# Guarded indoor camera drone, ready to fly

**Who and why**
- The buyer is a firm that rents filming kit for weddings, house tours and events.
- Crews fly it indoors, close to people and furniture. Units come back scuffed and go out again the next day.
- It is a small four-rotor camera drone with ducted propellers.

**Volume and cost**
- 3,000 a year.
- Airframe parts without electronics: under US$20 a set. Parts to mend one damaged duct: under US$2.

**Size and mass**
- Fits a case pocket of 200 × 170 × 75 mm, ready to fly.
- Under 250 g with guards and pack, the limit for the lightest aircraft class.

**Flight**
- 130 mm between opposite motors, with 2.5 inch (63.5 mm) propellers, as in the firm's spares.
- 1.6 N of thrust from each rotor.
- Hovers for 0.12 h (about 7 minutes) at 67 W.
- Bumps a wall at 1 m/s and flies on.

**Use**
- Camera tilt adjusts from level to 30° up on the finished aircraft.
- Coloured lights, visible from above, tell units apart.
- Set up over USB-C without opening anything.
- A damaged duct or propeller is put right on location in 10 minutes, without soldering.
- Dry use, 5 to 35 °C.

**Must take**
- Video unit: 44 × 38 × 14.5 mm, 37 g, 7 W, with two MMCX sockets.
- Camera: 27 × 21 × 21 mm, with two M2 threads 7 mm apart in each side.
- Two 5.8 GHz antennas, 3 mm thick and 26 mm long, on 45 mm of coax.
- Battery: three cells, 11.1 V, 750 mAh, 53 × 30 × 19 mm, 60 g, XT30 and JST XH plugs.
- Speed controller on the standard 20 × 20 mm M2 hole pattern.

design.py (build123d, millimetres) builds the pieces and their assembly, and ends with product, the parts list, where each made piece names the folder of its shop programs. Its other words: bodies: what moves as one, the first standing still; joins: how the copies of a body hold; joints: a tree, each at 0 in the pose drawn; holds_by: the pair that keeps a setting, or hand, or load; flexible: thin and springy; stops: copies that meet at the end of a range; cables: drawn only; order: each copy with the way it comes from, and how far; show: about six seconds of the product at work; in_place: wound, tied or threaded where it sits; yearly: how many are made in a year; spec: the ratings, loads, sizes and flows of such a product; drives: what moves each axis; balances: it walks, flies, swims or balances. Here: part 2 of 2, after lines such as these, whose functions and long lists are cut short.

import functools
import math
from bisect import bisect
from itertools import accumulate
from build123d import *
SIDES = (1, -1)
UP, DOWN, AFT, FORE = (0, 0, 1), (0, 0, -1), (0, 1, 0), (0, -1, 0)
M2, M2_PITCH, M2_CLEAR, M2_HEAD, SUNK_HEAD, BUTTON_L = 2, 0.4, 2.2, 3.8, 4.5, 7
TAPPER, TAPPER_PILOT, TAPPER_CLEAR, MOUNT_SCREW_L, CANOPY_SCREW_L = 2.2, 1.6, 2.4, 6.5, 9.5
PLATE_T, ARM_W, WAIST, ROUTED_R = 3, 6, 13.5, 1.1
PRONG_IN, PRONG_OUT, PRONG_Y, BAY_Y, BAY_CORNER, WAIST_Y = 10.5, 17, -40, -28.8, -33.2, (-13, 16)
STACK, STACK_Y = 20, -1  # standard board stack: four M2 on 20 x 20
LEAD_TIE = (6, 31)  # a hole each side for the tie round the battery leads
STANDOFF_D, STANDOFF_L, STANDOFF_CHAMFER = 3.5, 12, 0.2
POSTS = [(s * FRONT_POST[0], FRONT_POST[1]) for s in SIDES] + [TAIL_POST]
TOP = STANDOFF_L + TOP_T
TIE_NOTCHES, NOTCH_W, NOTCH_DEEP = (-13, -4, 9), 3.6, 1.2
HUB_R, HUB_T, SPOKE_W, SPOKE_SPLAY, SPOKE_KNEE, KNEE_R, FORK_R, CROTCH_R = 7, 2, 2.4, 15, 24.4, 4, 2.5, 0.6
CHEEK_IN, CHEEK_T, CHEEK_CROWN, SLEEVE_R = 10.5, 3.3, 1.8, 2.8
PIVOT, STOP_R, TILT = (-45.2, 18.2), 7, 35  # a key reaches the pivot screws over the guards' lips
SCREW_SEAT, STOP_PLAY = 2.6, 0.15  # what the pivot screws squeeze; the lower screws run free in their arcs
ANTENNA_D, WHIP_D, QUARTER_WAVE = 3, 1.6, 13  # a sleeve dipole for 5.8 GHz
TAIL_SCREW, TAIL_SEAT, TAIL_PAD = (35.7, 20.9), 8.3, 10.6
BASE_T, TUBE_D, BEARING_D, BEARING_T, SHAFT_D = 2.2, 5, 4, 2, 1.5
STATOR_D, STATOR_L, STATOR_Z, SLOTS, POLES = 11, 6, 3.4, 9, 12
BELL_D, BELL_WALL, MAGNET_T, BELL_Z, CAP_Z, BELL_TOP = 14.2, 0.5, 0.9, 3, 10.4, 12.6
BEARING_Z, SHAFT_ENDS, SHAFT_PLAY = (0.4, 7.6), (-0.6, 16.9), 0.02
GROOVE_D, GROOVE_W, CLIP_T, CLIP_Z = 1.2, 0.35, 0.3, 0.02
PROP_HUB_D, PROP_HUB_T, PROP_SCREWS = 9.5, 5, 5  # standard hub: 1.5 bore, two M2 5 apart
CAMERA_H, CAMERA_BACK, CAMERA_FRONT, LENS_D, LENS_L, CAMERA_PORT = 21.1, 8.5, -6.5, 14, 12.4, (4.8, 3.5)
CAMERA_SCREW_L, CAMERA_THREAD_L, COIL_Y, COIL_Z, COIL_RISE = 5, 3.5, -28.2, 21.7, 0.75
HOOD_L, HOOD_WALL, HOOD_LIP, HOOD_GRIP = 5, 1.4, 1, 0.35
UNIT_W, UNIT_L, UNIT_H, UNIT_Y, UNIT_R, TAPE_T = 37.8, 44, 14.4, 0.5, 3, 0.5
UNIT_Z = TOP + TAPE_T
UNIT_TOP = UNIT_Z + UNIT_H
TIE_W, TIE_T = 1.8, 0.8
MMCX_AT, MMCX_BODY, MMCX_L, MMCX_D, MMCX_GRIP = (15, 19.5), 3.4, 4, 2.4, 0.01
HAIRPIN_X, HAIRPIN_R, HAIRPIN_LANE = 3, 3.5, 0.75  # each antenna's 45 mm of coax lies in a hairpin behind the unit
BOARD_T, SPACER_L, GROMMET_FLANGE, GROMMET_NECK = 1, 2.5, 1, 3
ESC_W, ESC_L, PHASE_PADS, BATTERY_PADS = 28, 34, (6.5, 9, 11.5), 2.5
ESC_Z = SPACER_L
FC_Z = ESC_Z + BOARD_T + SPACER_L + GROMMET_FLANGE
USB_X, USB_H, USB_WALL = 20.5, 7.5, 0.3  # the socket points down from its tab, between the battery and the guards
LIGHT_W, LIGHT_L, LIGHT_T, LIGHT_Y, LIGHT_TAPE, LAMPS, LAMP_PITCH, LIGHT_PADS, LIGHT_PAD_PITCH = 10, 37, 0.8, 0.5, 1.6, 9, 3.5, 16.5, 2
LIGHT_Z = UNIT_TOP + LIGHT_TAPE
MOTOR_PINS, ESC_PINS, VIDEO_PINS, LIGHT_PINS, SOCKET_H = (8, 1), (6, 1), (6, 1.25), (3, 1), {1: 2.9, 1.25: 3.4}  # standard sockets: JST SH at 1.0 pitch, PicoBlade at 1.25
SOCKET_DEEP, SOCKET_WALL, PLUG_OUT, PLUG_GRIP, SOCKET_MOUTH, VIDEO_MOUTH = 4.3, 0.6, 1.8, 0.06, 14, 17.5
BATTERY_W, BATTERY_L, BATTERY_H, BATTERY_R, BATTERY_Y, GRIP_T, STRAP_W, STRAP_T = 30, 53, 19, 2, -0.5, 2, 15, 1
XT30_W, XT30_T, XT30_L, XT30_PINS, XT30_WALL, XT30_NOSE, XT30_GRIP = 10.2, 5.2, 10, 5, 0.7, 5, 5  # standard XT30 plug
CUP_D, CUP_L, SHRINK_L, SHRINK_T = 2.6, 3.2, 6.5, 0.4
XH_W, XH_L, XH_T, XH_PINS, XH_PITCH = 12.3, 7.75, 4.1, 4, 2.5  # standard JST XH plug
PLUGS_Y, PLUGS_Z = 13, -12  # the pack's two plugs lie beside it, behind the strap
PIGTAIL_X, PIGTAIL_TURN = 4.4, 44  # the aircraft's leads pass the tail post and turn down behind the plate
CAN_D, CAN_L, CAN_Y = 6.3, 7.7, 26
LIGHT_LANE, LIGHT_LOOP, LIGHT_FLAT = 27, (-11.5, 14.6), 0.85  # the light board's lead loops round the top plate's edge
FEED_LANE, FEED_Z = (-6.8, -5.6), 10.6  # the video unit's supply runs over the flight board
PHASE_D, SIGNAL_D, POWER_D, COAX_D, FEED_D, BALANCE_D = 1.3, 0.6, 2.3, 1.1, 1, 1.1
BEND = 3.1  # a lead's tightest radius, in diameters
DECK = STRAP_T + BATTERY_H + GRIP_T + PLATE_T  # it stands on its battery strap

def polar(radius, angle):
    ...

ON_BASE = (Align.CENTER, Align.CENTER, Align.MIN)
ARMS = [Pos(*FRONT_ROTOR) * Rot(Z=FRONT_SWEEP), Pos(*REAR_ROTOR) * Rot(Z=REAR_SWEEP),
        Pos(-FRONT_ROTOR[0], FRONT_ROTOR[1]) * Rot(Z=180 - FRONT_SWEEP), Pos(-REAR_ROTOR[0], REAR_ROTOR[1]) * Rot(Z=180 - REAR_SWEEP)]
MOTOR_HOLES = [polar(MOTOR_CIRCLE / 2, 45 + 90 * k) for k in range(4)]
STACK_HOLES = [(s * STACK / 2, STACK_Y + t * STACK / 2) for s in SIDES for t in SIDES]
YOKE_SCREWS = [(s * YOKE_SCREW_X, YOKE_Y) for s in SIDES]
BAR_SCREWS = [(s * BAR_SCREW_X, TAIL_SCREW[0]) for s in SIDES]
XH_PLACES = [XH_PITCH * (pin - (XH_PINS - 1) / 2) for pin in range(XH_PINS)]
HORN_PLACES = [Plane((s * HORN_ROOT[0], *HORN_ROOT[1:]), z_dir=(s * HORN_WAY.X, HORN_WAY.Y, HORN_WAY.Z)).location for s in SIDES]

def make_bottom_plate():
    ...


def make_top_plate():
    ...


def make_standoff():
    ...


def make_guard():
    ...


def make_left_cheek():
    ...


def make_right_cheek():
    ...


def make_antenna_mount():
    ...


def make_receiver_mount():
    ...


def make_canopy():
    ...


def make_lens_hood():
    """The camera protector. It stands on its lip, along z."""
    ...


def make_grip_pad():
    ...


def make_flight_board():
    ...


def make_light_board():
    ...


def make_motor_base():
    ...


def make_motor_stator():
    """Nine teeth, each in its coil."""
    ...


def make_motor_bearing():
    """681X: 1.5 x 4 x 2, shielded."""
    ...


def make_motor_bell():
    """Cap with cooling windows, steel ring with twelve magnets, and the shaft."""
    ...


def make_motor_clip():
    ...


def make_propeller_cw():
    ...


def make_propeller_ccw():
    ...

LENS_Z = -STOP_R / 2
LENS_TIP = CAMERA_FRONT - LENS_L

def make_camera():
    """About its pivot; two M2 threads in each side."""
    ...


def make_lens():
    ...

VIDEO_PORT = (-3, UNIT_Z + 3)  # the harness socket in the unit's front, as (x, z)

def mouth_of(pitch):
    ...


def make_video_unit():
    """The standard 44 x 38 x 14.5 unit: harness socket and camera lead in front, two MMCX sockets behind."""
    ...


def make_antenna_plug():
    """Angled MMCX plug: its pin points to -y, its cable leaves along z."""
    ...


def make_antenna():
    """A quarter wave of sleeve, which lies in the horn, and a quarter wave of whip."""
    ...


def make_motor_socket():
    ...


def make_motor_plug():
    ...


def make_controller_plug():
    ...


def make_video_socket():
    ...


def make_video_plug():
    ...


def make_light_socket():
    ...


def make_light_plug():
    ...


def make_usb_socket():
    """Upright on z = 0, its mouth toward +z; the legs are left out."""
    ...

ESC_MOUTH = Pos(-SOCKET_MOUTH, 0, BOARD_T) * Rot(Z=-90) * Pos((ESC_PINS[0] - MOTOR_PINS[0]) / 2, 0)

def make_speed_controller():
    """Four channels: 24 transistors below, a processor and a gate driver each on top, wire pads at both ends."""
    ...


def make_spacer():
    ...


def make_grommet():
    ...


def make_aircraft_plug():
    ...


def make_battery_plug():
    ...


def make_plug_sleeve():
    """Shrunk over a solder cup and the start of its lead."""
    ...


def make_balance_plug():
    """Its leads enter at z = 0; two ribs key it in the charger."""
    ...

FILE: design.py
def make_capacitor():
    with BuildPart() as can:
        Cylinder(CAN_D / 2, CAN_L, align=ON_BASE)
        fillet(can.edges().filter_by(GeomType.CIRCLE), 0.5)
    return can.part


def make_battery():
    with BuildPart() as battery:
        Box(BATTERY_W, BATTERY_L, BATTERY_H, align=ON_BASE)
        fillet(battery.edges(), BATTERY_R)
    return battery.part


def band(width, height, radius, thick, long):
    """A closed band along y round a rounded rectangle that stands on z = 0."""
    with BuildPart() as part:
        with BuildSketch(Plane.XZ):
            with Locations((0, height / 2)):
                RectangleRounded(width + 2 * thick, height + 2 * thick, radius + thick)
                RectangleRounded(width, height, radius, mode=Mode.SUBTRACT)
        extrude(amount=long / 2, both=True)
    return part.part


def taut_band(rounds, thick, long):
    """A closed band along y, drawn tight round circles (x, z, radius)."""
    with BuildPart() as part:
        with BuildSketch(Plane.XZ):
            for more, mode in ((thick, Mode.ADD), (0, Mode.SUBTRACT)):
                with BuildLine(mode=Mode.PRIVATE) as circles:
                    for x, z, radius in rounds:
                        CenterArc((x, z), radius + more, 0, 360)
                make_hull(circles.edges(), mode=mode)
        extrude(amount=long / 2, both=True)
    return part.part


def make_strap():
    """Round the plate's waist, the pack, and the pack's leads on both its sides."""
    rounds = [(s * x, z, r) for s in SIDES for x, z, r in ((WAIST - 0.3, -0.3, 0.3), (BATTERY_W / 2 - BATTERY_R, STRAP_T - DECK + BATTERY_R, BATTERY_R))]
    rounds += [(-(BATTERY_W + POWER_D) / 2, PLUGS_Z + s * XT30_PINS / 2, POWER_D / 2) for s in SIDES]
    rounds += [((BATTERY_W + BALANCE_D) / 2, PLUGS_Z + s * XH_PLACES[0], BALANCE_D / 2) for s in SIDES]
    return taut_band(rounds, STRAP_T, STRAP_W)


def make_lead_tie():
    """Through the bottom plate, and round the capacitor and both battery leads."""
    rounds = [(0, CAN_D / 2, CAN_D / 2), *[(s * PIGTAIL_X, POWER_D / 2, POWER_D / 2) for s in SIDES]]
    loop = taut_band(rounds + [(s * (PIGTAIL_X + POWER_D / 2 - 0.1), 0.1 - PLATE_T, 0.1) for s in SIDES], TIE_T, TIE_W)
    with BuildPart() as tie:
        add(loop)
        with Locations((0, 0, CAN_D + TIE_T / 2)):
            Box(4, TIE_W + 1.6, 2.4, align=ON_BASE)
    return tie.part


def make_cable_tie():
    loop = band(UNIT_W, UNIT_TOP - STANDOFF_L, 0.8, TIE_T, TIE_W)
    with BuildPart() as tie:
        add(loop)
        with Locations((-UNIT_W / 2 - TIE_T, 0, UNIT_H - 2)):
            Box(2.4, TIE_W + 1.6, 4, align=(Align.MAX, Align.CENTER, Align.CENTER))
    return tie.part


def make_wire_tape():
    return band(ARM_W, PLATE_T + PHASE_D + 0.2, 0.1, 0.15, 5)


def tape(width, long, thick):
    with BuildPart() as part:
        Box(width, long, thick, align=ON_BASE)
    return part.part


def make_unit_tape():
    return tape(30, 30, TAPE_T)


def make_light_tape():
    return tape(LIGHT_W, 18, LIGHT_TAPE)


# ---------------------------------------------------------------- bought: screws
def make_camera_screw():
    with BuildPart() as screw:
        Cylinder(M2_HEAD / 2, 2, align=ON_BASE)
        chamfer(screw.edges().sort_by(Axis.Z)[-1], 0.15)
        Cylinder(M2 / 2, CAMERA_SCREW_L, align=(Align.CENTER, Align.CENTER, Align.MAX))
        chamfer(screw.edges().sort_by(Axis.Z)[0], 0.24)
        with BuildSketch(Plane.XY.offset(2)):
            RegularPolygon(0.75, 6, major_radius=False)
        extrude(amount=-1.1, mode=Mode.SUBTRACT)
    return screw.part


@functools.cache
def sunk_screw(length):
    with BuildPart() as screw:
        with BuildSketch(Plane.XZ):
            Polygon((0, 0), (0, -length), (0.8, -length), (M2 / 2, 0.2 - length), (M2 / 2, (M2 - SUNK_HEAD) / 2), (SUNK_HEAD / 2, 0), align=None)
        revolve(axis=Axis.Z)
        with BuildSketch():
            RegularPolygon(0.65, 6, major_radius=False)
        extrude(amount=-0.8, mode=Mode.SUBTRACT)
    return screw.part


def make_button_screw():
    with BuildPart() as screw:
        with BuildSketch(Plane.XZ):
            with BuildLine():
                Polyline((1, 1.3), (0, 1.3), (0, -BUTTON_L), (0.76, -BUTTON_L), (M2 / 2, 0.24 - BUTTON_L), (M2 / 2, 0), (1.8, 0), (1.8, 0.3))
                SagittaArc((1, 1.3), (1.8, 0.3), 0.12)
            make_face()
        revolve(axis=Axis.Z)
        with BuildSketch(Plane.XY.offset(1.3)):
            RegularPolygon(0.75, 6, major_radius=False)
        extrude(amount=-0.9, mode=Mode.SUBTRACT)
    return screw.part


@functools.cache
def tapping_screw(length):
    with BuildPart() as screw:
        with BuildSketch(Plane.XZ):
            Polygon((0, -length), (0.2, -length), (TAPPER / 2, 1.76 - length), (TAPPER / 2, 0), (2.1, 0), (2.1, 1.06), (1.4, 1.83), (0, 1.83), align=None)
        revolve(axis=Axis.Z)
        with Locations((0, 0, 1.83)):
            Box(2, 0.5, 1.9, mode=Mode.SUBTRACT)
            Box(0.5, 2, 1.9, mode=Mode.SUBTRACT)
    return screw.part


def make_nut():
    with BuildPart() as nut:
        with BuildSketch():
            RegularPolygon(2, 6, major_radius=False)
            Circle(M2 / 2, mode=Mode.SUBTRACT)
        extrude(amount=1.6)
    return nut.part


# ---------------------------------------------------------------- where things stand
def on_deck(x=0, y=0, z=0):
    return Pos(x, y, DECK + z)


def spot(x, y, z):
    return [x, y, DECK + z]


def facing(side):
    """Turns a screw's head toward +x or -x."""
    return Rot(Y=90 * side)


UNDER = Rot(X=180)
PADS = [on_deck() * arm for arm in ARMS]
ROTORS = ("front left", "rear left", "front right", "rear right")
HANDS = (-1, 1, 1, -1)
CAMERA = on_deck(0, *PIVOT)
LOOKING = CAMERA * Pos(0, LENS_TIP, LENS_Z)
HORNS = [on_deck() * place for place in HORN_PLACES]
MMCX = [on_deck(s * MMCX_AT[0], UNIT_Y + UNIT_L / 2, MMCX_AT[1]) * facing(-s) for s in SIDES]
FC_TOP = on_deck(0, STACK_Y, FC_Z + BOARD_T)
MOTOR_SOCKET, LIGHT_SOCKET = (FC_TOP * Rot(Z=turn) * Pos(0, -SOCKET_MOUTH) for turn in (-90, 180))
VIDEO_SOCKET, MOUTH = FC_TOP * Pos(0, -VIDEO_MOUTH), mouth_of(MOTOR_PINS[1])
CONTROLLER_PLUG, MOTOR_PLUG = on_deck(0, STACK_Y, ESC_Z) * ESC_MOUTH * MOUTH, MOTOR_SOCKET * MOUTH
VIDEO_PLACES = [VIDEO_PINS[1] * (pin - (VIDEO_PINS[0] - 1) / 2) for pin in range(VIDEO_PINS[0])]
VIDEO_PLUGS = [VIDEO_SOCKET * mouth_of(VIDEO_PINS[1]), on_deck(VIDEO_PORT[0], UNIT_Y - UNIT_L / 2, VIDEO_PORT[1])]
BATTERY_FRONT, PADS_Y, LEAD_Z = BATTERY_Y - BATTERY_L / 2, STACK_Y + ESC_L / 2 - 0.4, ESC_Z + BOARD_T + POWER_D / 2
LYING_AFT = Plane((0, 0, 0), x_dir=UP, z_dir=AFT).location
XT30_X, XH_X = -(BATTERY_W + XT30_T) / 2, (BATTERY_W + XH_T) / 2
XT30_Y = PLUGS_Y + SHRINK_L + XT30_GRIP
XT30 = on_deck(XT30_X, XT30_Y, PLUGS_Z) * LYING_AFT
CUPS = [XT30 * end * Pos(s * XT30_PINS / 2, 0) for end in (Pos(0, 0, XT30_L), Pos(0, 0, -XT30_GRIP) * UNDER) for s in SIDES]
TAPE_AT = -22  # along each arm

if __name__ == "__main__":
    base, stator, bearing, bell, clip = make_motor_base(), make_motor_stator(), make_motor_bearing(), make_motor_bell(), make_motor_clip()
    clockwise, anticlockwise, standoff = make_propeller_cw(), make_propeller_ccw(), make_standoff()
    button, camera_screw = make_button_screw(), make_camera_screw()
    assembly = Compound(children=[
        on_deck(z=-PLATE_T) * make_bottom_plate(),  # Bottom plate-1
        on_deck(z=STANDOFF_L) * make_top_plate(),  # Top plate-1
        *[on_deck(*post) * standoff for post in POSTS],  # Standoff
        *[on_deck(*post, -PLATE_T) * UNDER * sunk_screw(8) for post in POSTS],  # Bottom screw
        *[on_deck(*post, TOP) * button for post in POSTS],  # Top screw
        on_deck() * make_left_cheek(),  # Left cheek-1
        on_deck() * make_right_cheek(),  # Right cheek-1
        on_deck() * make_antenna_mount(),  # Antenna mount-1
        *[on_deck(*at, STANDOFF_L) * UNDER * tapping_screw(MOUNT_SCREW_L) for at in YOKE_SCREWS + BAR_SCREWS],  # Mount screw
        on_deck() * make_receiver_mount(),  # Receiver mount-1
        on_deck() * make_canopy(),  # Canopy-1
        *[on_deck(s * TAIL_PAD, *TAIL_SCREW) * facing(s) * tapping_screw(CANOPY_SCREW_L) for s in SIDES],  # Canopy screw
        *[pad * make_guard() for pad in PADS],  # Guard
        *[pad * base for pad in PADS],  # Motor base
        *[pad * stator for pad in PADS],  # Motor stator
        *[pad * Pos(0, 0, z) * bearing for pad in PADS for z in BEARING_Z],  # Motor bearing
        *[pad * bell for pad in PADS],  # Motor bell
        *[pad * Pos(0, 0, CLIP_Z) * clip for pad in PADS],  # Motor clip
        *[pad * Pos(hole) * Pos(0, 0, -PLATE_T - HUB_T) * UNDER * button for pad in PADS for hole in MOTOR_HOLES],  # Motor screw
        *[pad * Pos(0, 0, BELL_TOP) * clockwise for pad, hand in zip(PADS, HANDS) if hand < 0],  # Clockwise propeller
        *[pad * Pos(0, 0, BELL_TOP) * anticlockwise for pad, hand in zip(PADS, HANDS) if hand > 0],  # Anticlockwise propeller
        *[pad * Pos(s * PROP_SCREWS / 2, 0, BELL_TOP + PROP_HUB_T) * button for pad in PADS for s in SIDES],  # Propeller screw
        *[pad * Pos(TAPE_AT, 0, -PLATE_T) * Rot(Z=90) * make_wire_tape() for pad in PADS],  # Wire tape
        *[on_deck(*at, -PLATE_T) * UNDER * sunk_screw(14) for at in STACK_HOLES],  # Stack screw
        *[on_deck(*at, z) * make_spacer() for z in (0, ESC_Z + BOARD_T) for at in STACK_HOLES],  # Spacer
        on_deck(0, STACK_Y, ESC_Z) * make_speed_controller(),  # Speed controller-1
        on_deck(0, STACK_Y, FC_Z) * make_flight_board(),  # Flight board-1
        *[on_deck(*at, FC_Z - GROMMET_FLANGE) * make_grommet() for at in STACK_HOLES],  # Grommet
        *[on_deck(*at, FC_Z + BOARD_T + GROMMET_FLANGE) * make_nut() for at in STACK_HOLES],  # Stack nut
        MOTOR_SOCKET * make_motor_socket(),  # Motor socket-1
        VIDEO_SOCKET * make_video_socket(),  # Video socket-1
        LIGHT_SOCKET * make_light_socket(),  # Light socket-1
        on_deck(USB_X, STACK_Y, FC_Z) * UNDER * Rot(Z=90) * make_usb_socket(),  # USB socket-1
        CONTROLLER_PLUG * make_controller_plug(),  # Controller plug-1
        MOTOR_PLUG * make_motor_plug(),  # Motor plug-1
        *[at * make_video_plug() for at in VIDEO_PLUGS],  # Video plug
        LIGHT_SOCKET * MOUTH * make_light_plug(),  # Light plug-1
        on_deck(0, UNIT_Y - 2, TOP) * make_unit_tape(),  # Unit tape-1
        on_deck(0, UNIT_Y, UNIT_Z) * make_video_unit(),  # Video unit-1
        *[on_deck(0, y, STANDOFF_L) * make_cable_tie() for y in TIE_NOTCHES[::2]],  # Cable tie
        on_deck(0, sum(TIE_NOTCHES[::2]) / 2, UNIT_TOP) * make_light_tape(),  # Light tape-1
        on_deck(0, LIGHT_Y, LIGHT_Z) * make_light_board(),  # Light board-1
        *[at * make_antenna_plug() for at in MMCX],  # Antenna plug
        *[horn * make_antenna() for horn in HORNS],  # Antenna
        CAMERA * make_camera(),  # Camera-1
        LOOKING * Pos(0, 0.8, 0) * Rot(X=90) * make_lens(),  # Lens-1
        LOOKING * Pos(0, -HOOD_LIP, 0) * Rot(X=-90) * make_lens_hood(),  # Camera protector-1
        *[CAMERA * Pos(s * (CHEEK_IN + SCREW_SEAT), 0, z) * facing(s) * camera_screw for s in SIDES for z in (0, -STOP_R)],  # Camera screw
        on_deck(0, CAN_Y, CAN_D / 2) * Rot(X=-90) * make_capacitor(),  # Capacitor-1
        on_deck(0, LEAD_TIE[1]) * make_lead_tie(),  # Lead tie-1
        on_deck(0, BATTERY_Y, -PLATE_T - GRIP_T) * make_grip_pad(),  # Grip pad-1
        Pos(0, BATTERY_Y, STRAP_T) * make_battery(),  # Battery-1
        XT30 * make_battery_plug(),  # Battery plug-1
        XT30 * make_aircraft_plug(),  # Aircraft plug-1
        *[cup * make_plug_sleeve() for cup in CUPS],  # Plug sleeve
        on_deck(XH_X, PLUGS_Y, PLUGS_Z) * LYING_AFT * make_balance_plug(),  # Balance plug-1
        on_deck(0, STACK_Y) * make_strap(),  # Strap-1
    ])


def copies(name, count, first=1):
    return [f"{name}-{k}" for k in range(first, first + count)]


def point(place, x=0, y=0, z=0):
    return list((place * Pos(x, y, z)).position)


def way(place, x=0, y=0, z=0):
    return list((place * Pos(x, y, z)).position - place.position)


def lead(d, colour, *through, bodies=None):
    """A cable through (point, direction) pairs, on the frame unless bodies says otherwise."""
    return {"d": d, "finish": f"{colour} rubber", "through": [[body, at, list(heading)] for body, (at, heading) in zip(bodies or ["frame"] * len(through), through)]}


def from_plug(place, x, outward=True):
    return point(place, x, -PLUG_OUT), way(place, y=-1 if outward else 1)


def phase_wire(k, strand):
    """Along arm k from the motor to the speed controller's pad."""
    side, end = (1 if k < 2 else -1), (1 if k % 2 else -1)
    across = -side * end * (strand - 1) * (PHASE_D + 0.1)
    along = [(point(PADS[k], x, across, z), way(PADS[k], -1)) for x, z in ((-6.4, BASE_T / 2), (TAPE_AT + 4, PHASE_D / 2 + 0.1), (TAPE_AT - 5, PHASE_D / 2 + 0.1))]
    return lead(PHASE_D, "black", *along, (spot(side * PHASE_PADS[strand], STACK_Y + end * (ESC_L / 2 - 0.4), ESC_Z + BOARD_T + PHASE_D / 2), [0, -end, 0]))


def u_turn(start, end, out):
    """Half a circle between two places on the deck, which bulges the way out."""
    start, chord, out = Vector(start), Vector(end) - Vector(start), Vector(out)
    return [(spot(*start), list(out)), (spot(*start + chord / 2 + out * chord.length / 2), list(chord.normalized())), (spot(*end), list(-out))]


def s_bend(start, end, ahead):
    """Two equal arcs between two places on the deck, with the same heading at both."""
    start, chord, ahead = Vector(start), Vector(end) - Vector(start), Vector(ahead)
    return [(spot(*start), list(ahead)), (spot(*start + chord / 2), list(chord * (2 * chord.dot(ahead) / chord.dot(chord)) - ahead)), (spot(*end), list(ahead))]


def pigtail(pole):
    """From the speed controller's pad, under the tie, and in a free loop round the tail to the XT30. pole: 1 plus, -1 minus."""
    x, z = -pole * PIGTAIL_X, PLUGS_Z + pole * XT30_PINS / 2
    return lead(POWER_D, POLE_COLOURS[pole], *s_bend((-pole * BATTERY_PADS, PADS_Y, LEAD_Z), (x, CAN_Y, POWER_D / 2), AFT),
                *u_turn((x, PIGTAIL_TURN, POWER_D / 2), (XT30_X, PIGTAIL_TURN, z), AFT), (spot(XT30_X, XT30_Y + XT30_L + CUP_L, z), FORE))


def pack_lead(d, colour, plug_x, z, end):
    """Out of the pack's front, back along its side under the strap, and into a plug."""
    side = math.copysign(1, plug_x)
    x = side * (BATTERY_W + d) / 2
    bend = s_bend((x, STACK_Y + STRAP_W / 2, z), (plug_x, PLUGS_Y, z), AFT)
    if end > PLUGS_Y:
        bend.append((spot(plug_x, end, z), AFT))
    return lead(d, colour, *u_turn((x - side * 2 * BEND * d, BATTERY_FRONT, z), (x, BATTERY_FRONT, z), FORE), *bend)


def video_wire(d, colour, pin, z, *before):
    """Round the edge of the top plate's bay, from the height z to the video unit's plug."""
    x = VIDEO_PORT[0] + VIDEO_PLACES[pin]
    return lead(d, colour, *before, *u_turn((x, BAY_Y - 1, z), (x, BAY_Y - 1, VIDEO_PORT[1]), FORE), from_plug(VIDEO_PLUGS[1], VIDEO_PLACES[pin], False))


def video_feed(pin, pole):
    """The video unit's supply comes straight from a battery pad."""
    pad, lane = (-pole * BATTERY_PADS, PADS_Y - 1, LEAD_Z + (POWER_D + FEED_D) / 2), FEED_LANE[pin]
    return video_wire(FEED_D, POLE_COLOURS[pole], pin, FEED_Z, *u_turn(pad, (lane, pad[1], FEED_Z), AFT), (spot(lane, STACK_Y - VIDEO_MOUTH - PLUG_OUT, FEED_Z), FORE))


def light_wire(pin, colour):
    """Aft from the flight board, round the top plate's edge, and up behind the video unit to the light board."""
    low, (edge, high), y = FC_Z + BOARD_T + SOCKET_H[LIGHT_PINS[1]] / 2, LIGHT_LOOP, LIGHT_LANE - pin * LIGHT_FLAT
    bend, right, left = 4 - pin * LIGHT_FLAT, (-1, 0, 0), (1, 0, 0)
    return lead(SIGNAL_D, colour, from_plug(LIGHT_SOCKET * MOUTH, pin), (spot(-pin * LIGHT_FLAT, y - bend, low), AFT), (spot(-4, y, low), right),
                *u_turn((edge, y, low), (edge, y, high), right), (spot(-3, y, high), left), (spot(0, y, high + 3), UP),
                (spot(-pin * LIGHT_FLAT, LIGHT_LANE, UNIT_TOP - UNIT_R), UP),
                *[(spot(-pin * LIGHT_PAD_PITCH, LIGHT_Y + along, LIGHT_Z + LIGHT_T + SIGNAL_D / 2), FORE) for along in (LIGHT_L / 2 + 1, LIGHT_PADS)])


def antenna_coax(side, plug_at, horn):
    """Inward from the plug, up through its hairpin, and out again into the horn."""
    y, low, inward = UNIT_Y + (UNIT_L + MMCX_BODY) / 2 + side * HAIRPIN_LANE, MMCX_AT[1], (-side, 0, 0)
    high, clear = low + 2 * HAIRPIN_R, side * (HAIRPIN_X + HAIRPIN_R)
    return lead(COAX_D, "black", (point(plug_at, 0, MMCX_BODY / 2, MMCX_L), inward), (spot(clear, y, low), inward),
                *u_turn((-side * HAIRPIN_X, y, low), (-side * HAIRPIN_X, y, high), inward), (spot(clear, y, high), (side, 0, 0)),
                *[(point(horn, z=along), way(horn, z=1)) for along in (-1.5, 0)])


def thread(start, end, male=False):
    return {"male": male, "d": M2, "pitch": M2_PITCH, "from": list(start), "to": list(end)}


def put(names, source, travel):
    return {"put": [names] if isinstance(names, str) else names, "from": list(source), "travel": travel}


MOTOR = "brushless outrunner motor 1106 4500 KV 11.1 V 90 W peak, 45 W lasting"  # cooled by its propeller's wash
VIDEO_CAMERA = "digital HD FPV camera 27 x 21 x 21"
PACK = "LiPo battery 3S 11.1 V 750 mAh 75C with XT30 and JST XH balance leads"
PROPELLERS = ["Clockwise propeller-1", "Anticlockwise propeller-1", "Anticlockwise propeller-2", "Clockwise propeller-2"]
CARBON = "phenolic laminate"
TORQUE_PER_AMP, LASTING_AMPS, PEAK_AMPS, LOADED_RPM, THRUST = 0.0021, 4, 7.25, 38000, 1.6  # the flight board's throttle cap sets the peak
POLE_COLOURS = {1: "red", -1: "black"}

product = {
    "name": "Inch ducted camera quadcopter",
    "yearly": 3000,
    "pieces": {
        "Bottom plate": {"folder": "bottom_plate", "material": CARBON, "finish": "#3c3c3e plastic"},
        "Top plate": {"folder": "top_plate", "material": CARBON, "finish": "#3c3c3e plastic"},
        "Standoff": {"folder": "standoff", "material": "aluminium 6061-T6", "finish": "black anodised aluminium",
                     "threads": [thread((0, 0, 0), (0, 0, STANDOFF_L))]},
        # The guards are frosted and the canopy is smoked; both let light through
        "Guard": {"folder": "guard", "material": "PC", "finish": "#ececee plastic"},
        "Canopy": {"folder": "canopy", "material": "PC", "finish": "#1f1d18 plastic"},
        "Left cheek": {"folder": "left_cheek", "material": "TPU", "finish": "#1c1e22 plastic"},
        "Right cheek": {"folder": "right_cheek", "material": "TPU", "finish": "#1c1e22 plastic"},
        "Antenna mount": {"folder": "antenna_mount", "material": "TPU", "finish": "#1c1e22 plastic"},
        "Receiver mount": {"folder": "receiver_mount", "material": "TPU", "finish": "#1c1e22 plastic"},
        "Camera protector": {"folder": "camera_protector", "material": "TPU", "finish": "#1c1e22 plastic"},
        "Grip pad": {"folder": "grip_pad", "material": "rubber EPDM", "finish": "black rubber"},
        "Flight board": {"folder": "flight_board", "material": "FR4", "finish": "black plastic"},
        "Light board": {"folder": "light_board", "material": "FR4", "finish": "black plastic"},
        "Motor base": {"bought": MOTOR, "material": "aluminium 7075-T6", "finish": "dark grey paint", "grams": 0.8,
                       "threads": [thread(hole, hole + Vector(0, 0, BASE_T)) for hole in MOTOR_HOLES]},
        "Motor stator": {"bought": MOTOR, "material": "copper", "finish": "copper", "grams": 2.9},
        "Motor bearing": {"bought": MOTOR, "material": "bearing steel 100Cr6", "finish": "steel", "grams": 0.15},
        "Motor bell": {"bought": MOTOR, "material": "steel", "finish": "dark grey paint", "grams": 2.9,
                       "threads": [thread((s * PROP_SCREWS / 2, 0, BELL_TOP), (s * PROP_SCREWS / 2, 0, CAP_Z)) for s in SIDES]},
        "Motor clip": {"bought": MOTOR, "material": "spring steel", "finish": "steel", "grams": 0.01},
        "Clockwise propeller": {"bought": "three-blade propeller 2540, 63.5 mm, clockwise", "material": "PC", "finish": "clear", "grams": 1.2},
        "Anticlockwise propeller": {"bought": "three-blade propeller 2540, 63.5 mm, anticlockwise", "material": "PC", "finish": "clear", "grams": 1.2},
        "Speed controller": {"bought": "4-in-1 brushless speed controller 25 A (35 A peak) 3-5S, 20 x 20", "material": "FR4", "finish": "black plastic", "grams": 5.5},
        "Video unit": {"bought": "digital HD video and control radio unit 5.8 GHz 7.4-17.6 V 7 W", "material": "aluminium A380", "finish": "#333336 paint", "grams": 37},
        # The camera's threads are metal inserts
        "Camera": {"bought": VIDEO_CAMERA, "material": "PC", "finish": "#2a2a2c plastic", "grams": 8,
                   "threads": [thread((s * CHEEK_IN, 0, z), (s * (CHEEK_IN - CAMERA_THREAD_L), 0, z)) for s in SIDES for z in (0, -STOP_R)]},
        "Lens": {"bought": VIDEO_CAMERA, "material": "glass", "finish": "#101830 plastic", "grams": 0.3},
        # Antenna, coax and plug are sold as one, as are the battery, its leads and their two plugs
        "Antenna": {"bought": "linear antenna 5.8 GHz, sleeve dipole", "material": "PVC", "finish": "black plastic", "grams": 0.3},
        "Antenna plug": {"bought": "MMCX angled plug", "material": "brass", "finish": "brass", "grams": 0.4},
        "Motor socket": {"bought": "JST SH socket 8-pin 1.0 mm", "material": "PA6", "finish": "white plastic", "grams": 0.2},
        "Motor plug": {"bought": "JST SH plug 8-pin 1.0 mm", "material": "PA6", "finish": "white plastic", "grams": 0.1},
        "Controller plug": {"bought": "JST SH plug 6-pin 1.0 mm", "material": "PA6", "finish": "white plastic", "grams": 0.1},
        "Video socket": {"bought": "wire-to-board socket 6-pin 1.25 mm", "material": "PA6", "finish": "white plastic", "grams": 0.2},
        "Video plug": {"bought": "wire-to-board plug 6-pin 1.25 mm", "material": "PA6", "finish": "white plastic", "grams": 0.1},
        "Light socket": {"bought": "JST SH socket 3-pin 1.0 mm", "material": "PA6", "finish": "white plastic", "grams": 0.1},
        "Light plug": {"bought": "JST SH plug 3-pin 1.0 mm", "material": "PA6", "finish": "white plastic", "grams": 0.05},
        "USB socket": {"bought": "USB-C receptacle 16-pin, upright", "material": "stainless steel 304", "finish": "steel", "grams": 0.6},
        "Aircraft plug": {"bought": "XT30 male plug 30 A", "material": "PA6", "finish": "yellow plastic", "grams": 0.8},
        "Battery plug": {"bought": PACK, "material": "PA6", "finish": "yellow plastic", "grams": 0.9},
        "Balance plug": {"bought": PACK, "material": "PA6", "finish": "white plastic", "grams": 0.3},
        "Plug sleeve": {"bought": "heat-shrink sleeve 4 mm", "material": "LDPE", "finish": "black plastic", "flexible": True, "grams": 0.03},
        "Capacitor": {"bought": "capacitor 220 uF 25 V low ESR", "material": "aluminium", "finish": "black plastic", "grams": 0.7},
        "Battery": {"bought": PACK, "material": "PVC", "finish": "#2b2b2d plastic", "grams": 60},
        "Strap": {"bought": "hook-and-loop battery strap 15 mm", "material": "fabric", "finish": "black fabric", "grams": 1.2},
        "Cable tie": {"bought": "cable tie 1.8 x 150", "material": "PA6", "finish": "black plastic", "flexible": True, "grams": 0.3},
        "Lead tie": {"bought": "cable tie 1.8 x 70", "material": "PA6", "finish": "black plastic", "flexible": True, "grams": 0.1},
        "Wire tape": {"bought": "cloth tape 5 mm", "material": "fabric", "finish": "#3c3c3e fabric", "grams": 0.03},
        "Unit tape": {"bought": "double-sided foam tape 0.5 mm", "material": "foam", "finish": "dark grey rubber", "grams": 0.3},
        "Light tape": {"bought": "double-sided foam tape 1.6 mm", "material": "foam", "finish": "dark grey rubber", "grams": 0.1},
        "Grommet": {"bought": "silicone damping grommet M2", "material": "silicone", "finish": "blue rubber", "grams": 0.04},
        "Spacer": {"bought": "tapped hexagon spacer M2 4 x 2.5", "material": "aluminium 6061-T6", "finish": "black anodised aluminium", "grams": 0.07,
                   "threads": [thread((0, 0, 0), (0, 0, SPACER_L))]},
        "Camera screw": {"bought": f"socket cap screw M2x{CAMERA_SCREW_L} with nylon locking patch", "material": "bolt steel 23MnB4", "finish": "blackened steel", "grams": 0.2,
                         "threads": [thread((0, 0, 0), (0, 0, -CAMERA_SCREW_L), True)]},
        # The countersunk screws and the nuts are set with a drop of medium thread lock, which isn't listed as a join
        "Stack nut": {"bought": "ISO4032 M2"},
        **{name: {"bought": f"ISO10642 M2x{length}", "finish": "blackened steel"} for name, length in (("Bottom screw", 8), ("Stack screw", 14))},
        **{name: {"bought": f"button head socket screw M2x{BUTTON_L} with nylon locking patch", "material": "bolt steel 23MnB4", "finish": "blackened steel", "grams": 0.2,
                  "threads": [thread((0, 0, 0), (0, 0, -BUTTON_L), True)]} for name in ("Motor screw", "Propeller screw", "Top screw")},
        **{name: {"bought": f"TAPPING {TAPPER}x{length}", "finish": "blackened steel"} for name, length in (("Mount screw", MOUNT_SCREW_L), ("Canopy screw", CANOPY_SCREW_L))},
    },
    "bodies": {
        "frame": ["Bottom plate-1"],
        **{f"{name} rotor": [f"Motor bell-{k + 1}", f"Motor clip-{k + 1}", PROPELLERS[k], *copies("Propeller screw", 2, 2 * k + 1)] for k, name in enumerate(ROTORS)},
        "camera": ["Camera-1", "Lens-1", "Camera protector-1", *copies("Camera screw", 4)],
    },
    "joins": [
        ["Left cheek-1", "Standoff-1", "press"], ["Right cheek-1", "Standoff-2", "press"],
        ["Canopy-1", "Left cheek-1", "snap"], ["Canopy-1", "Right cheek-1", "snap"],
        ["Camera protector-1", "Camera-1", "press"],
        *[[antenna, "Antenna mount-1", "press"] for antenna in copies("Antenna", 2)],
        *[[at, "Video unit-1", "press"] for at in (*copies("Antenna plug", 2), "Video plug-2")],
        *[[f"{name} socket-1", "Flight board-1", "solder"] for name in ("Motor", "Video", "Light", "USB")],
        ["Controller plug-1", "Speed controller-1", "press"], ["Motor plug-1", "Motor socket-1", "press"],
        ["Video plug-1", "Video socket-1", "press"], ["Light plug-1", "Light socket-1", "press"],
        ["Unit tape-1", "Top plate-1", "glue"], ["Video unit-1", "Unit tape-1", "glue"],
        ["Light tape-1", "Video unit-1", "glue"], ["Light board-1", "Light tape-1", "glue"],
        *[[tie, held, "tie"] for tie in copies("Cable tie", 2) for held in ("Video unit-1", "Top plate-1")],
        *[[wrap, "Bottom plate-1", "glue"] for wrap in copies("Wire tape", 4)],
        ["Lead tie-1", "Bottom plate-1", "tie"], ["Lead tie-1", "Capacitor-1", "tie"], ["Grip pad-1", "Bottom plate-1", "glue"],
        ["Battery plug-1", "Aircraft plug-1", "press"],
        ["Strap-1", "Bottom plate-1", "tie"], ["Strap-1", "Battery-1", "tie"],  # drawn tight through a buckle and shut by hook and loop
    ],
    "joints": [
        *[{"name": name, "type": "hinge", "on": "frame", "moves": f"{name} rotor", "at": point(pad, z=STATOR_Z + STATOR_L / 2), "axis": [0, 0, hand]}
          for name, pad, hand in zip(ROTORS, PADS, HANDS)],
        {"name": "camera tilt", "type": "hinge", "on": "frame", "moves": "camera", "at": point(CAMERA), "axis": [-1, 0, 0], "range": [0, TILT],
         "holds_by": ["Left cheek-1", "Camera-1"]},  # the right cheek holds and stops it alike
    ],
    "stops": [{"joint": "camera tilt", "at": end, "between": ["Camera screw-2", "Left cheek-1"]} for end in (0, TILT)],
    "drives": [{"joint": name, "by": [f"Motor stator-{k + 1}", f"Motor bell-{k + 1}"], "rated": TORQUE_PER_AMP * LASTING_AMPS, "peak": TORQUE_PER_AMP * PEAK_AMPS,
                "speed": LOADED_RPM * 6, "brake": False} for k, name in enumerate(ROTORS)],
    "balances": True,

    # Battery rail, 11.1 V (12.6 full), 6 A in a hover and, with the throttle capped, 30 A for seconds: battery, XT30, 18 AWG leads, speed controller, with the capacitor across its pads.
    #   The XT30 hangs free between the pack's 65 mm leads, which the strap holds, and the aircraft's pigtail, which the tie holds. The balance lead serves the charger.
    #   Each motor, 7.25 A at the peak: one 25 A channel of the speed controller, and the motor's own three 26 AWG leads along the arm. Its speed is read back from the phases.
    #   Flight board with the lights, 0.2 A at 9.9 V on contacts for 1 A: the 6-wire harness (ground, battery, four motor signals); its current and telemetry pins stay free.
    #   Video unit, 0.7 A at 9.9 V: its own 26 AWG pair from the battery pads, and four wires to the flight board (serial both ways, signal ground, control link).
    #   It feeds the camera and both antennas by coax.
    # 5 V rail: the flight board's 2 A step-down converter. Light board, nine lamps of 5 mA a colour, 0.14 A at the most: the 3-wire lead (5 V, data, ground).
    # 3.3 V rail, 0.2 A: the flight board's regulator, fed from 5 V or from USB. Processor and, behind a filter, the inertial sensor.
    # USB, 5 V, for setting up only: a TVS array beside the socket clamps its supply and both data lines.
    # There is no switch, brake or stop button: disarming or a lost link stops the motors, and the XT30 cuts the supply.
    # Like all flight packs the battery has no fuse or protection board, and it is charged off the aircraft; the flight board measures its voltage and warns the pilot at 10.8 V.
    "cables": [
        *[phase_wire(k, strand) for k in range(4) for strand in range(3)],
        *[pack_lead(POWER_D, colour, XT30_X, PLUGS_Z + pole * XT30_PINS / 2, PLUGS_Y + SHRINK_L - CUP_L) for pole, colour in POLE_COLOURS.items()],
        *[pack_lead(BALANCE_D, colour, XH_X, PLUGS_Z + z, PLUGS_Y) for z, colour in zip(XH_PLACES, ("black", "blue", "yellow", "red"))],
        *[pigtail(pole) for pole in POLE_COLOURS],
        *[lead(SIGNAL_D, colour, (spot(-pole * 1.25, CAN_Y, CAN_D / 2), FORE), (spot(-pole * 1.25, PADS_Y, LEAD_Z - SIGNAL_D), FORE)) for pole, colour in POLE_COLOURS.items()],
        *[lead(SIGNAL_D, colour, from_plug(CONTROLLER_PLUG, pin - (ESC_PINS[0] - 1) / 2), from_plug(MOTOR_PLUG, pin - (MOTOR_PINS[0] - 1) / 2, False))
          for pin, colour in enumerate(("black", "red", *["white"] * 4))],
        *[video_feed(pin, pole) for pin, pole in enumerate(POLE_COLOURS)],
        *[video_wire(SIGNAL_D, colour, pin, FC_Z + BOARD_T + SOCKET_H[VIDEO_PINS[1]] / 2, from_plug(VIDEO_PLUGS[0], VIDEO_PLACES[pin]))
          for pin, colour in enumerate(("white", "grey", "brown", "yellow"), 2)],
        *[light_wire(pin, colour) for pin, colour in zip((-1, 0, 1), ("red", "green", "black"))],
        *[antenna_coax(*each) for each in zip(SIDES, MMCX, HORNS)],
        lead(COAX_D + 0.4, "black", (point(CAMERA, CAMERA_PORT[0], CAMERA_BACK, CAMERA_PORT[1]), [0, 1, 0]),
             *[(point(on_deck(0, COIL_Y, COIL_Z + k * COIL_RISE) * Rot(Z=90 * k), CAMERA_PORT[0]), list(polar(1, 90 * k + 90))) for k in range(5)],  # a coil of slack
             (spot(CAMERA_PORT[0], UNIT_Y - UNIT_L / 2, UNIT_TOP - UNIT_R - 1), [0, 1, 0]), bodies=["camera", *["frame"] * 6]),
    ],
    "order": [
        {"put": ["Bottom plate-1"]},
        put(copies("Standoff", 3), UP, 15), put(copies("Bottom screw", 3), DOWN, 12),
        *[put(f"Guard-{k + 1}", way(pad, 1), 50) for k, pad in enumerate(PADS)],
        *[put([f"Motor {part}-{k + 1}" for part in ("base", "stator", "bell", "clip")] + copies("Motor bearing", 2, 2 * k + 1), UP, 25) for k in range(4)],
        put(copies("Motor screw", 16), DOWN, 12),
        put(copies("Stack screw", 4), DOWN, 18), put(copies("Spacer", 4), UP, 15),
        {"put": ["Strap-1"], "in_place": "threaded"},
        put("Speed controller-1", UP, 20), put("Capacitor-1", UP, 20), {"put": ["Lead tie-1"], "in_place": "tied"},
        {"put": copies("Wire tape", 4), "in_place": "wound"},
        put(copies("Spacer", 4, 5), UP, 15),
        {"group": "flight controller", "steps": [{"put": ["Flight board-1"]}, put(["Motor socket-1", "Video socket-1", "Light socket-1"], UP, 8),
                                                 put("USB socket-1", DOWN, 8), put(copies("Grommet", 4), UP, 6)]},
        put("@flight controller", UP, 20), put(copies("Stack nut", 4), UP, 8),
        put(["Controller plug-1", "Motor plug-1"], (-1, 0, 0), 4), put("Video plug-1", FORE, 4),
        put("Light plug-1", AFT, 4),  # on the open deck; the light board lies beside the aircraft on its lead until the upper deck is on
        # Camera and video unit come joined by their coax: the one hangs on it while the other is fitted
        {"group": "camera", "steps": [
            {"put": ["Camera-1", "Lens-1"]}, put("Camera protector-1", (0, -1, 0), 8),
            put("Left cheek-1", (1, 0, 0), 6), put(copies("Camera screw", 2), (1, 0, 0), 8),
            put("Right cheek-1", (-1, 0, 0), 6), put(copies("Camera screw", 2, 3), (-1, 0, 0), 8)]},
        put("@camera", UP, 25),
        {"group": "antennas", "steps": [{"put": ["Antenna mount-1"]}, *[put(f"Antenna-{k + 1}", way(horn, z=-1), 2 * QUARTER_WAVE + 2) for k, horn in enumerate(HORNS)]]},
        {"group": "upper deck", "steps": [
            {"put": ["Top plate-1"]}, put("Unit tape-1", UP, 5), put("Video unit-1", UP, 20),
            {"put": copies("Cable tie", 2), "in_place": "tied"},
            put("@antennas", UP, 25), put("Receiver mount-1", UP, 25), put(copies("Mount screw", 4), DOWN, 10),
            *[{"put": [f"Antenna plug-{k + 1}"], "path": [[0, 2.5, 0], [s * 10, 0, 0]]} for k, s in enumerate(SIDES)]]},  # each on its antenna's coax
        put("@upper deck", UP, 30), put(copies("Top screw", 3), UP, 25), put("Video plug-2", FORE, 4),
        put("Light tape-1", UP, 5), put("Light board-1", UP, 5),
        put("Canopy-1", UP, 30), put("Canopy screw-1", (1, 0, 0), 10), put("Canopy screw-2", (-1, 0, 0), 10),
        put(PROPELLERS, UP, 12), put(copies("Propeller screw", 8), UP, 10),
        put("Grip pad-1", DOWN, 5),
        {"group": "pack", "steps": [{"put": ["Battery-1"]}, put("Balance plug-1", (1, 0, 0), 5), put("Battery plug-1", (-1, 0, 0), 5),
                                    {"put": copies("Plug sleeve", 2, 3), "in_place": "threaded"}]},
        put("@pack", AFT, 60),
        # The aircraft's plug has hung on its pigtail since the speed controller went in
        {"group": "pigtail", "steps": [{"put": ["Aircraft plug-1"]}, {"put": copies("Plug sleeve", 2), "in_place": "threaded"}]},
        put("@pigtail", AFT, 8),
    ],
    "show": [
        {"move": {"camera tilt": TILT}, "seconds": 1},
        {"move": {"camera tilt": 20}, "seconds": 0.5},
        {"light": True, "seconds": 0.5},
        {"move": {name: 360 for name in ROTORS}, "seconds": 1},
        {"move": {name: 2880 for name in ROTORS}, "seconds": 3, "steady": True},
    ],
    "spec": {
        "grams": 210,
        "volts": 11.1,
        "watts": 67,  # in a hover
        "run_hours": 0.12,
        "loads": [{"on": base, "newtons": THRUST, "way": list(UP)} for base in copies("Motor base", 4)],
        "size": [175, 150, None],
        "mates": [["Bottom plate-1", f"holes {STACK}"]],
    },
}
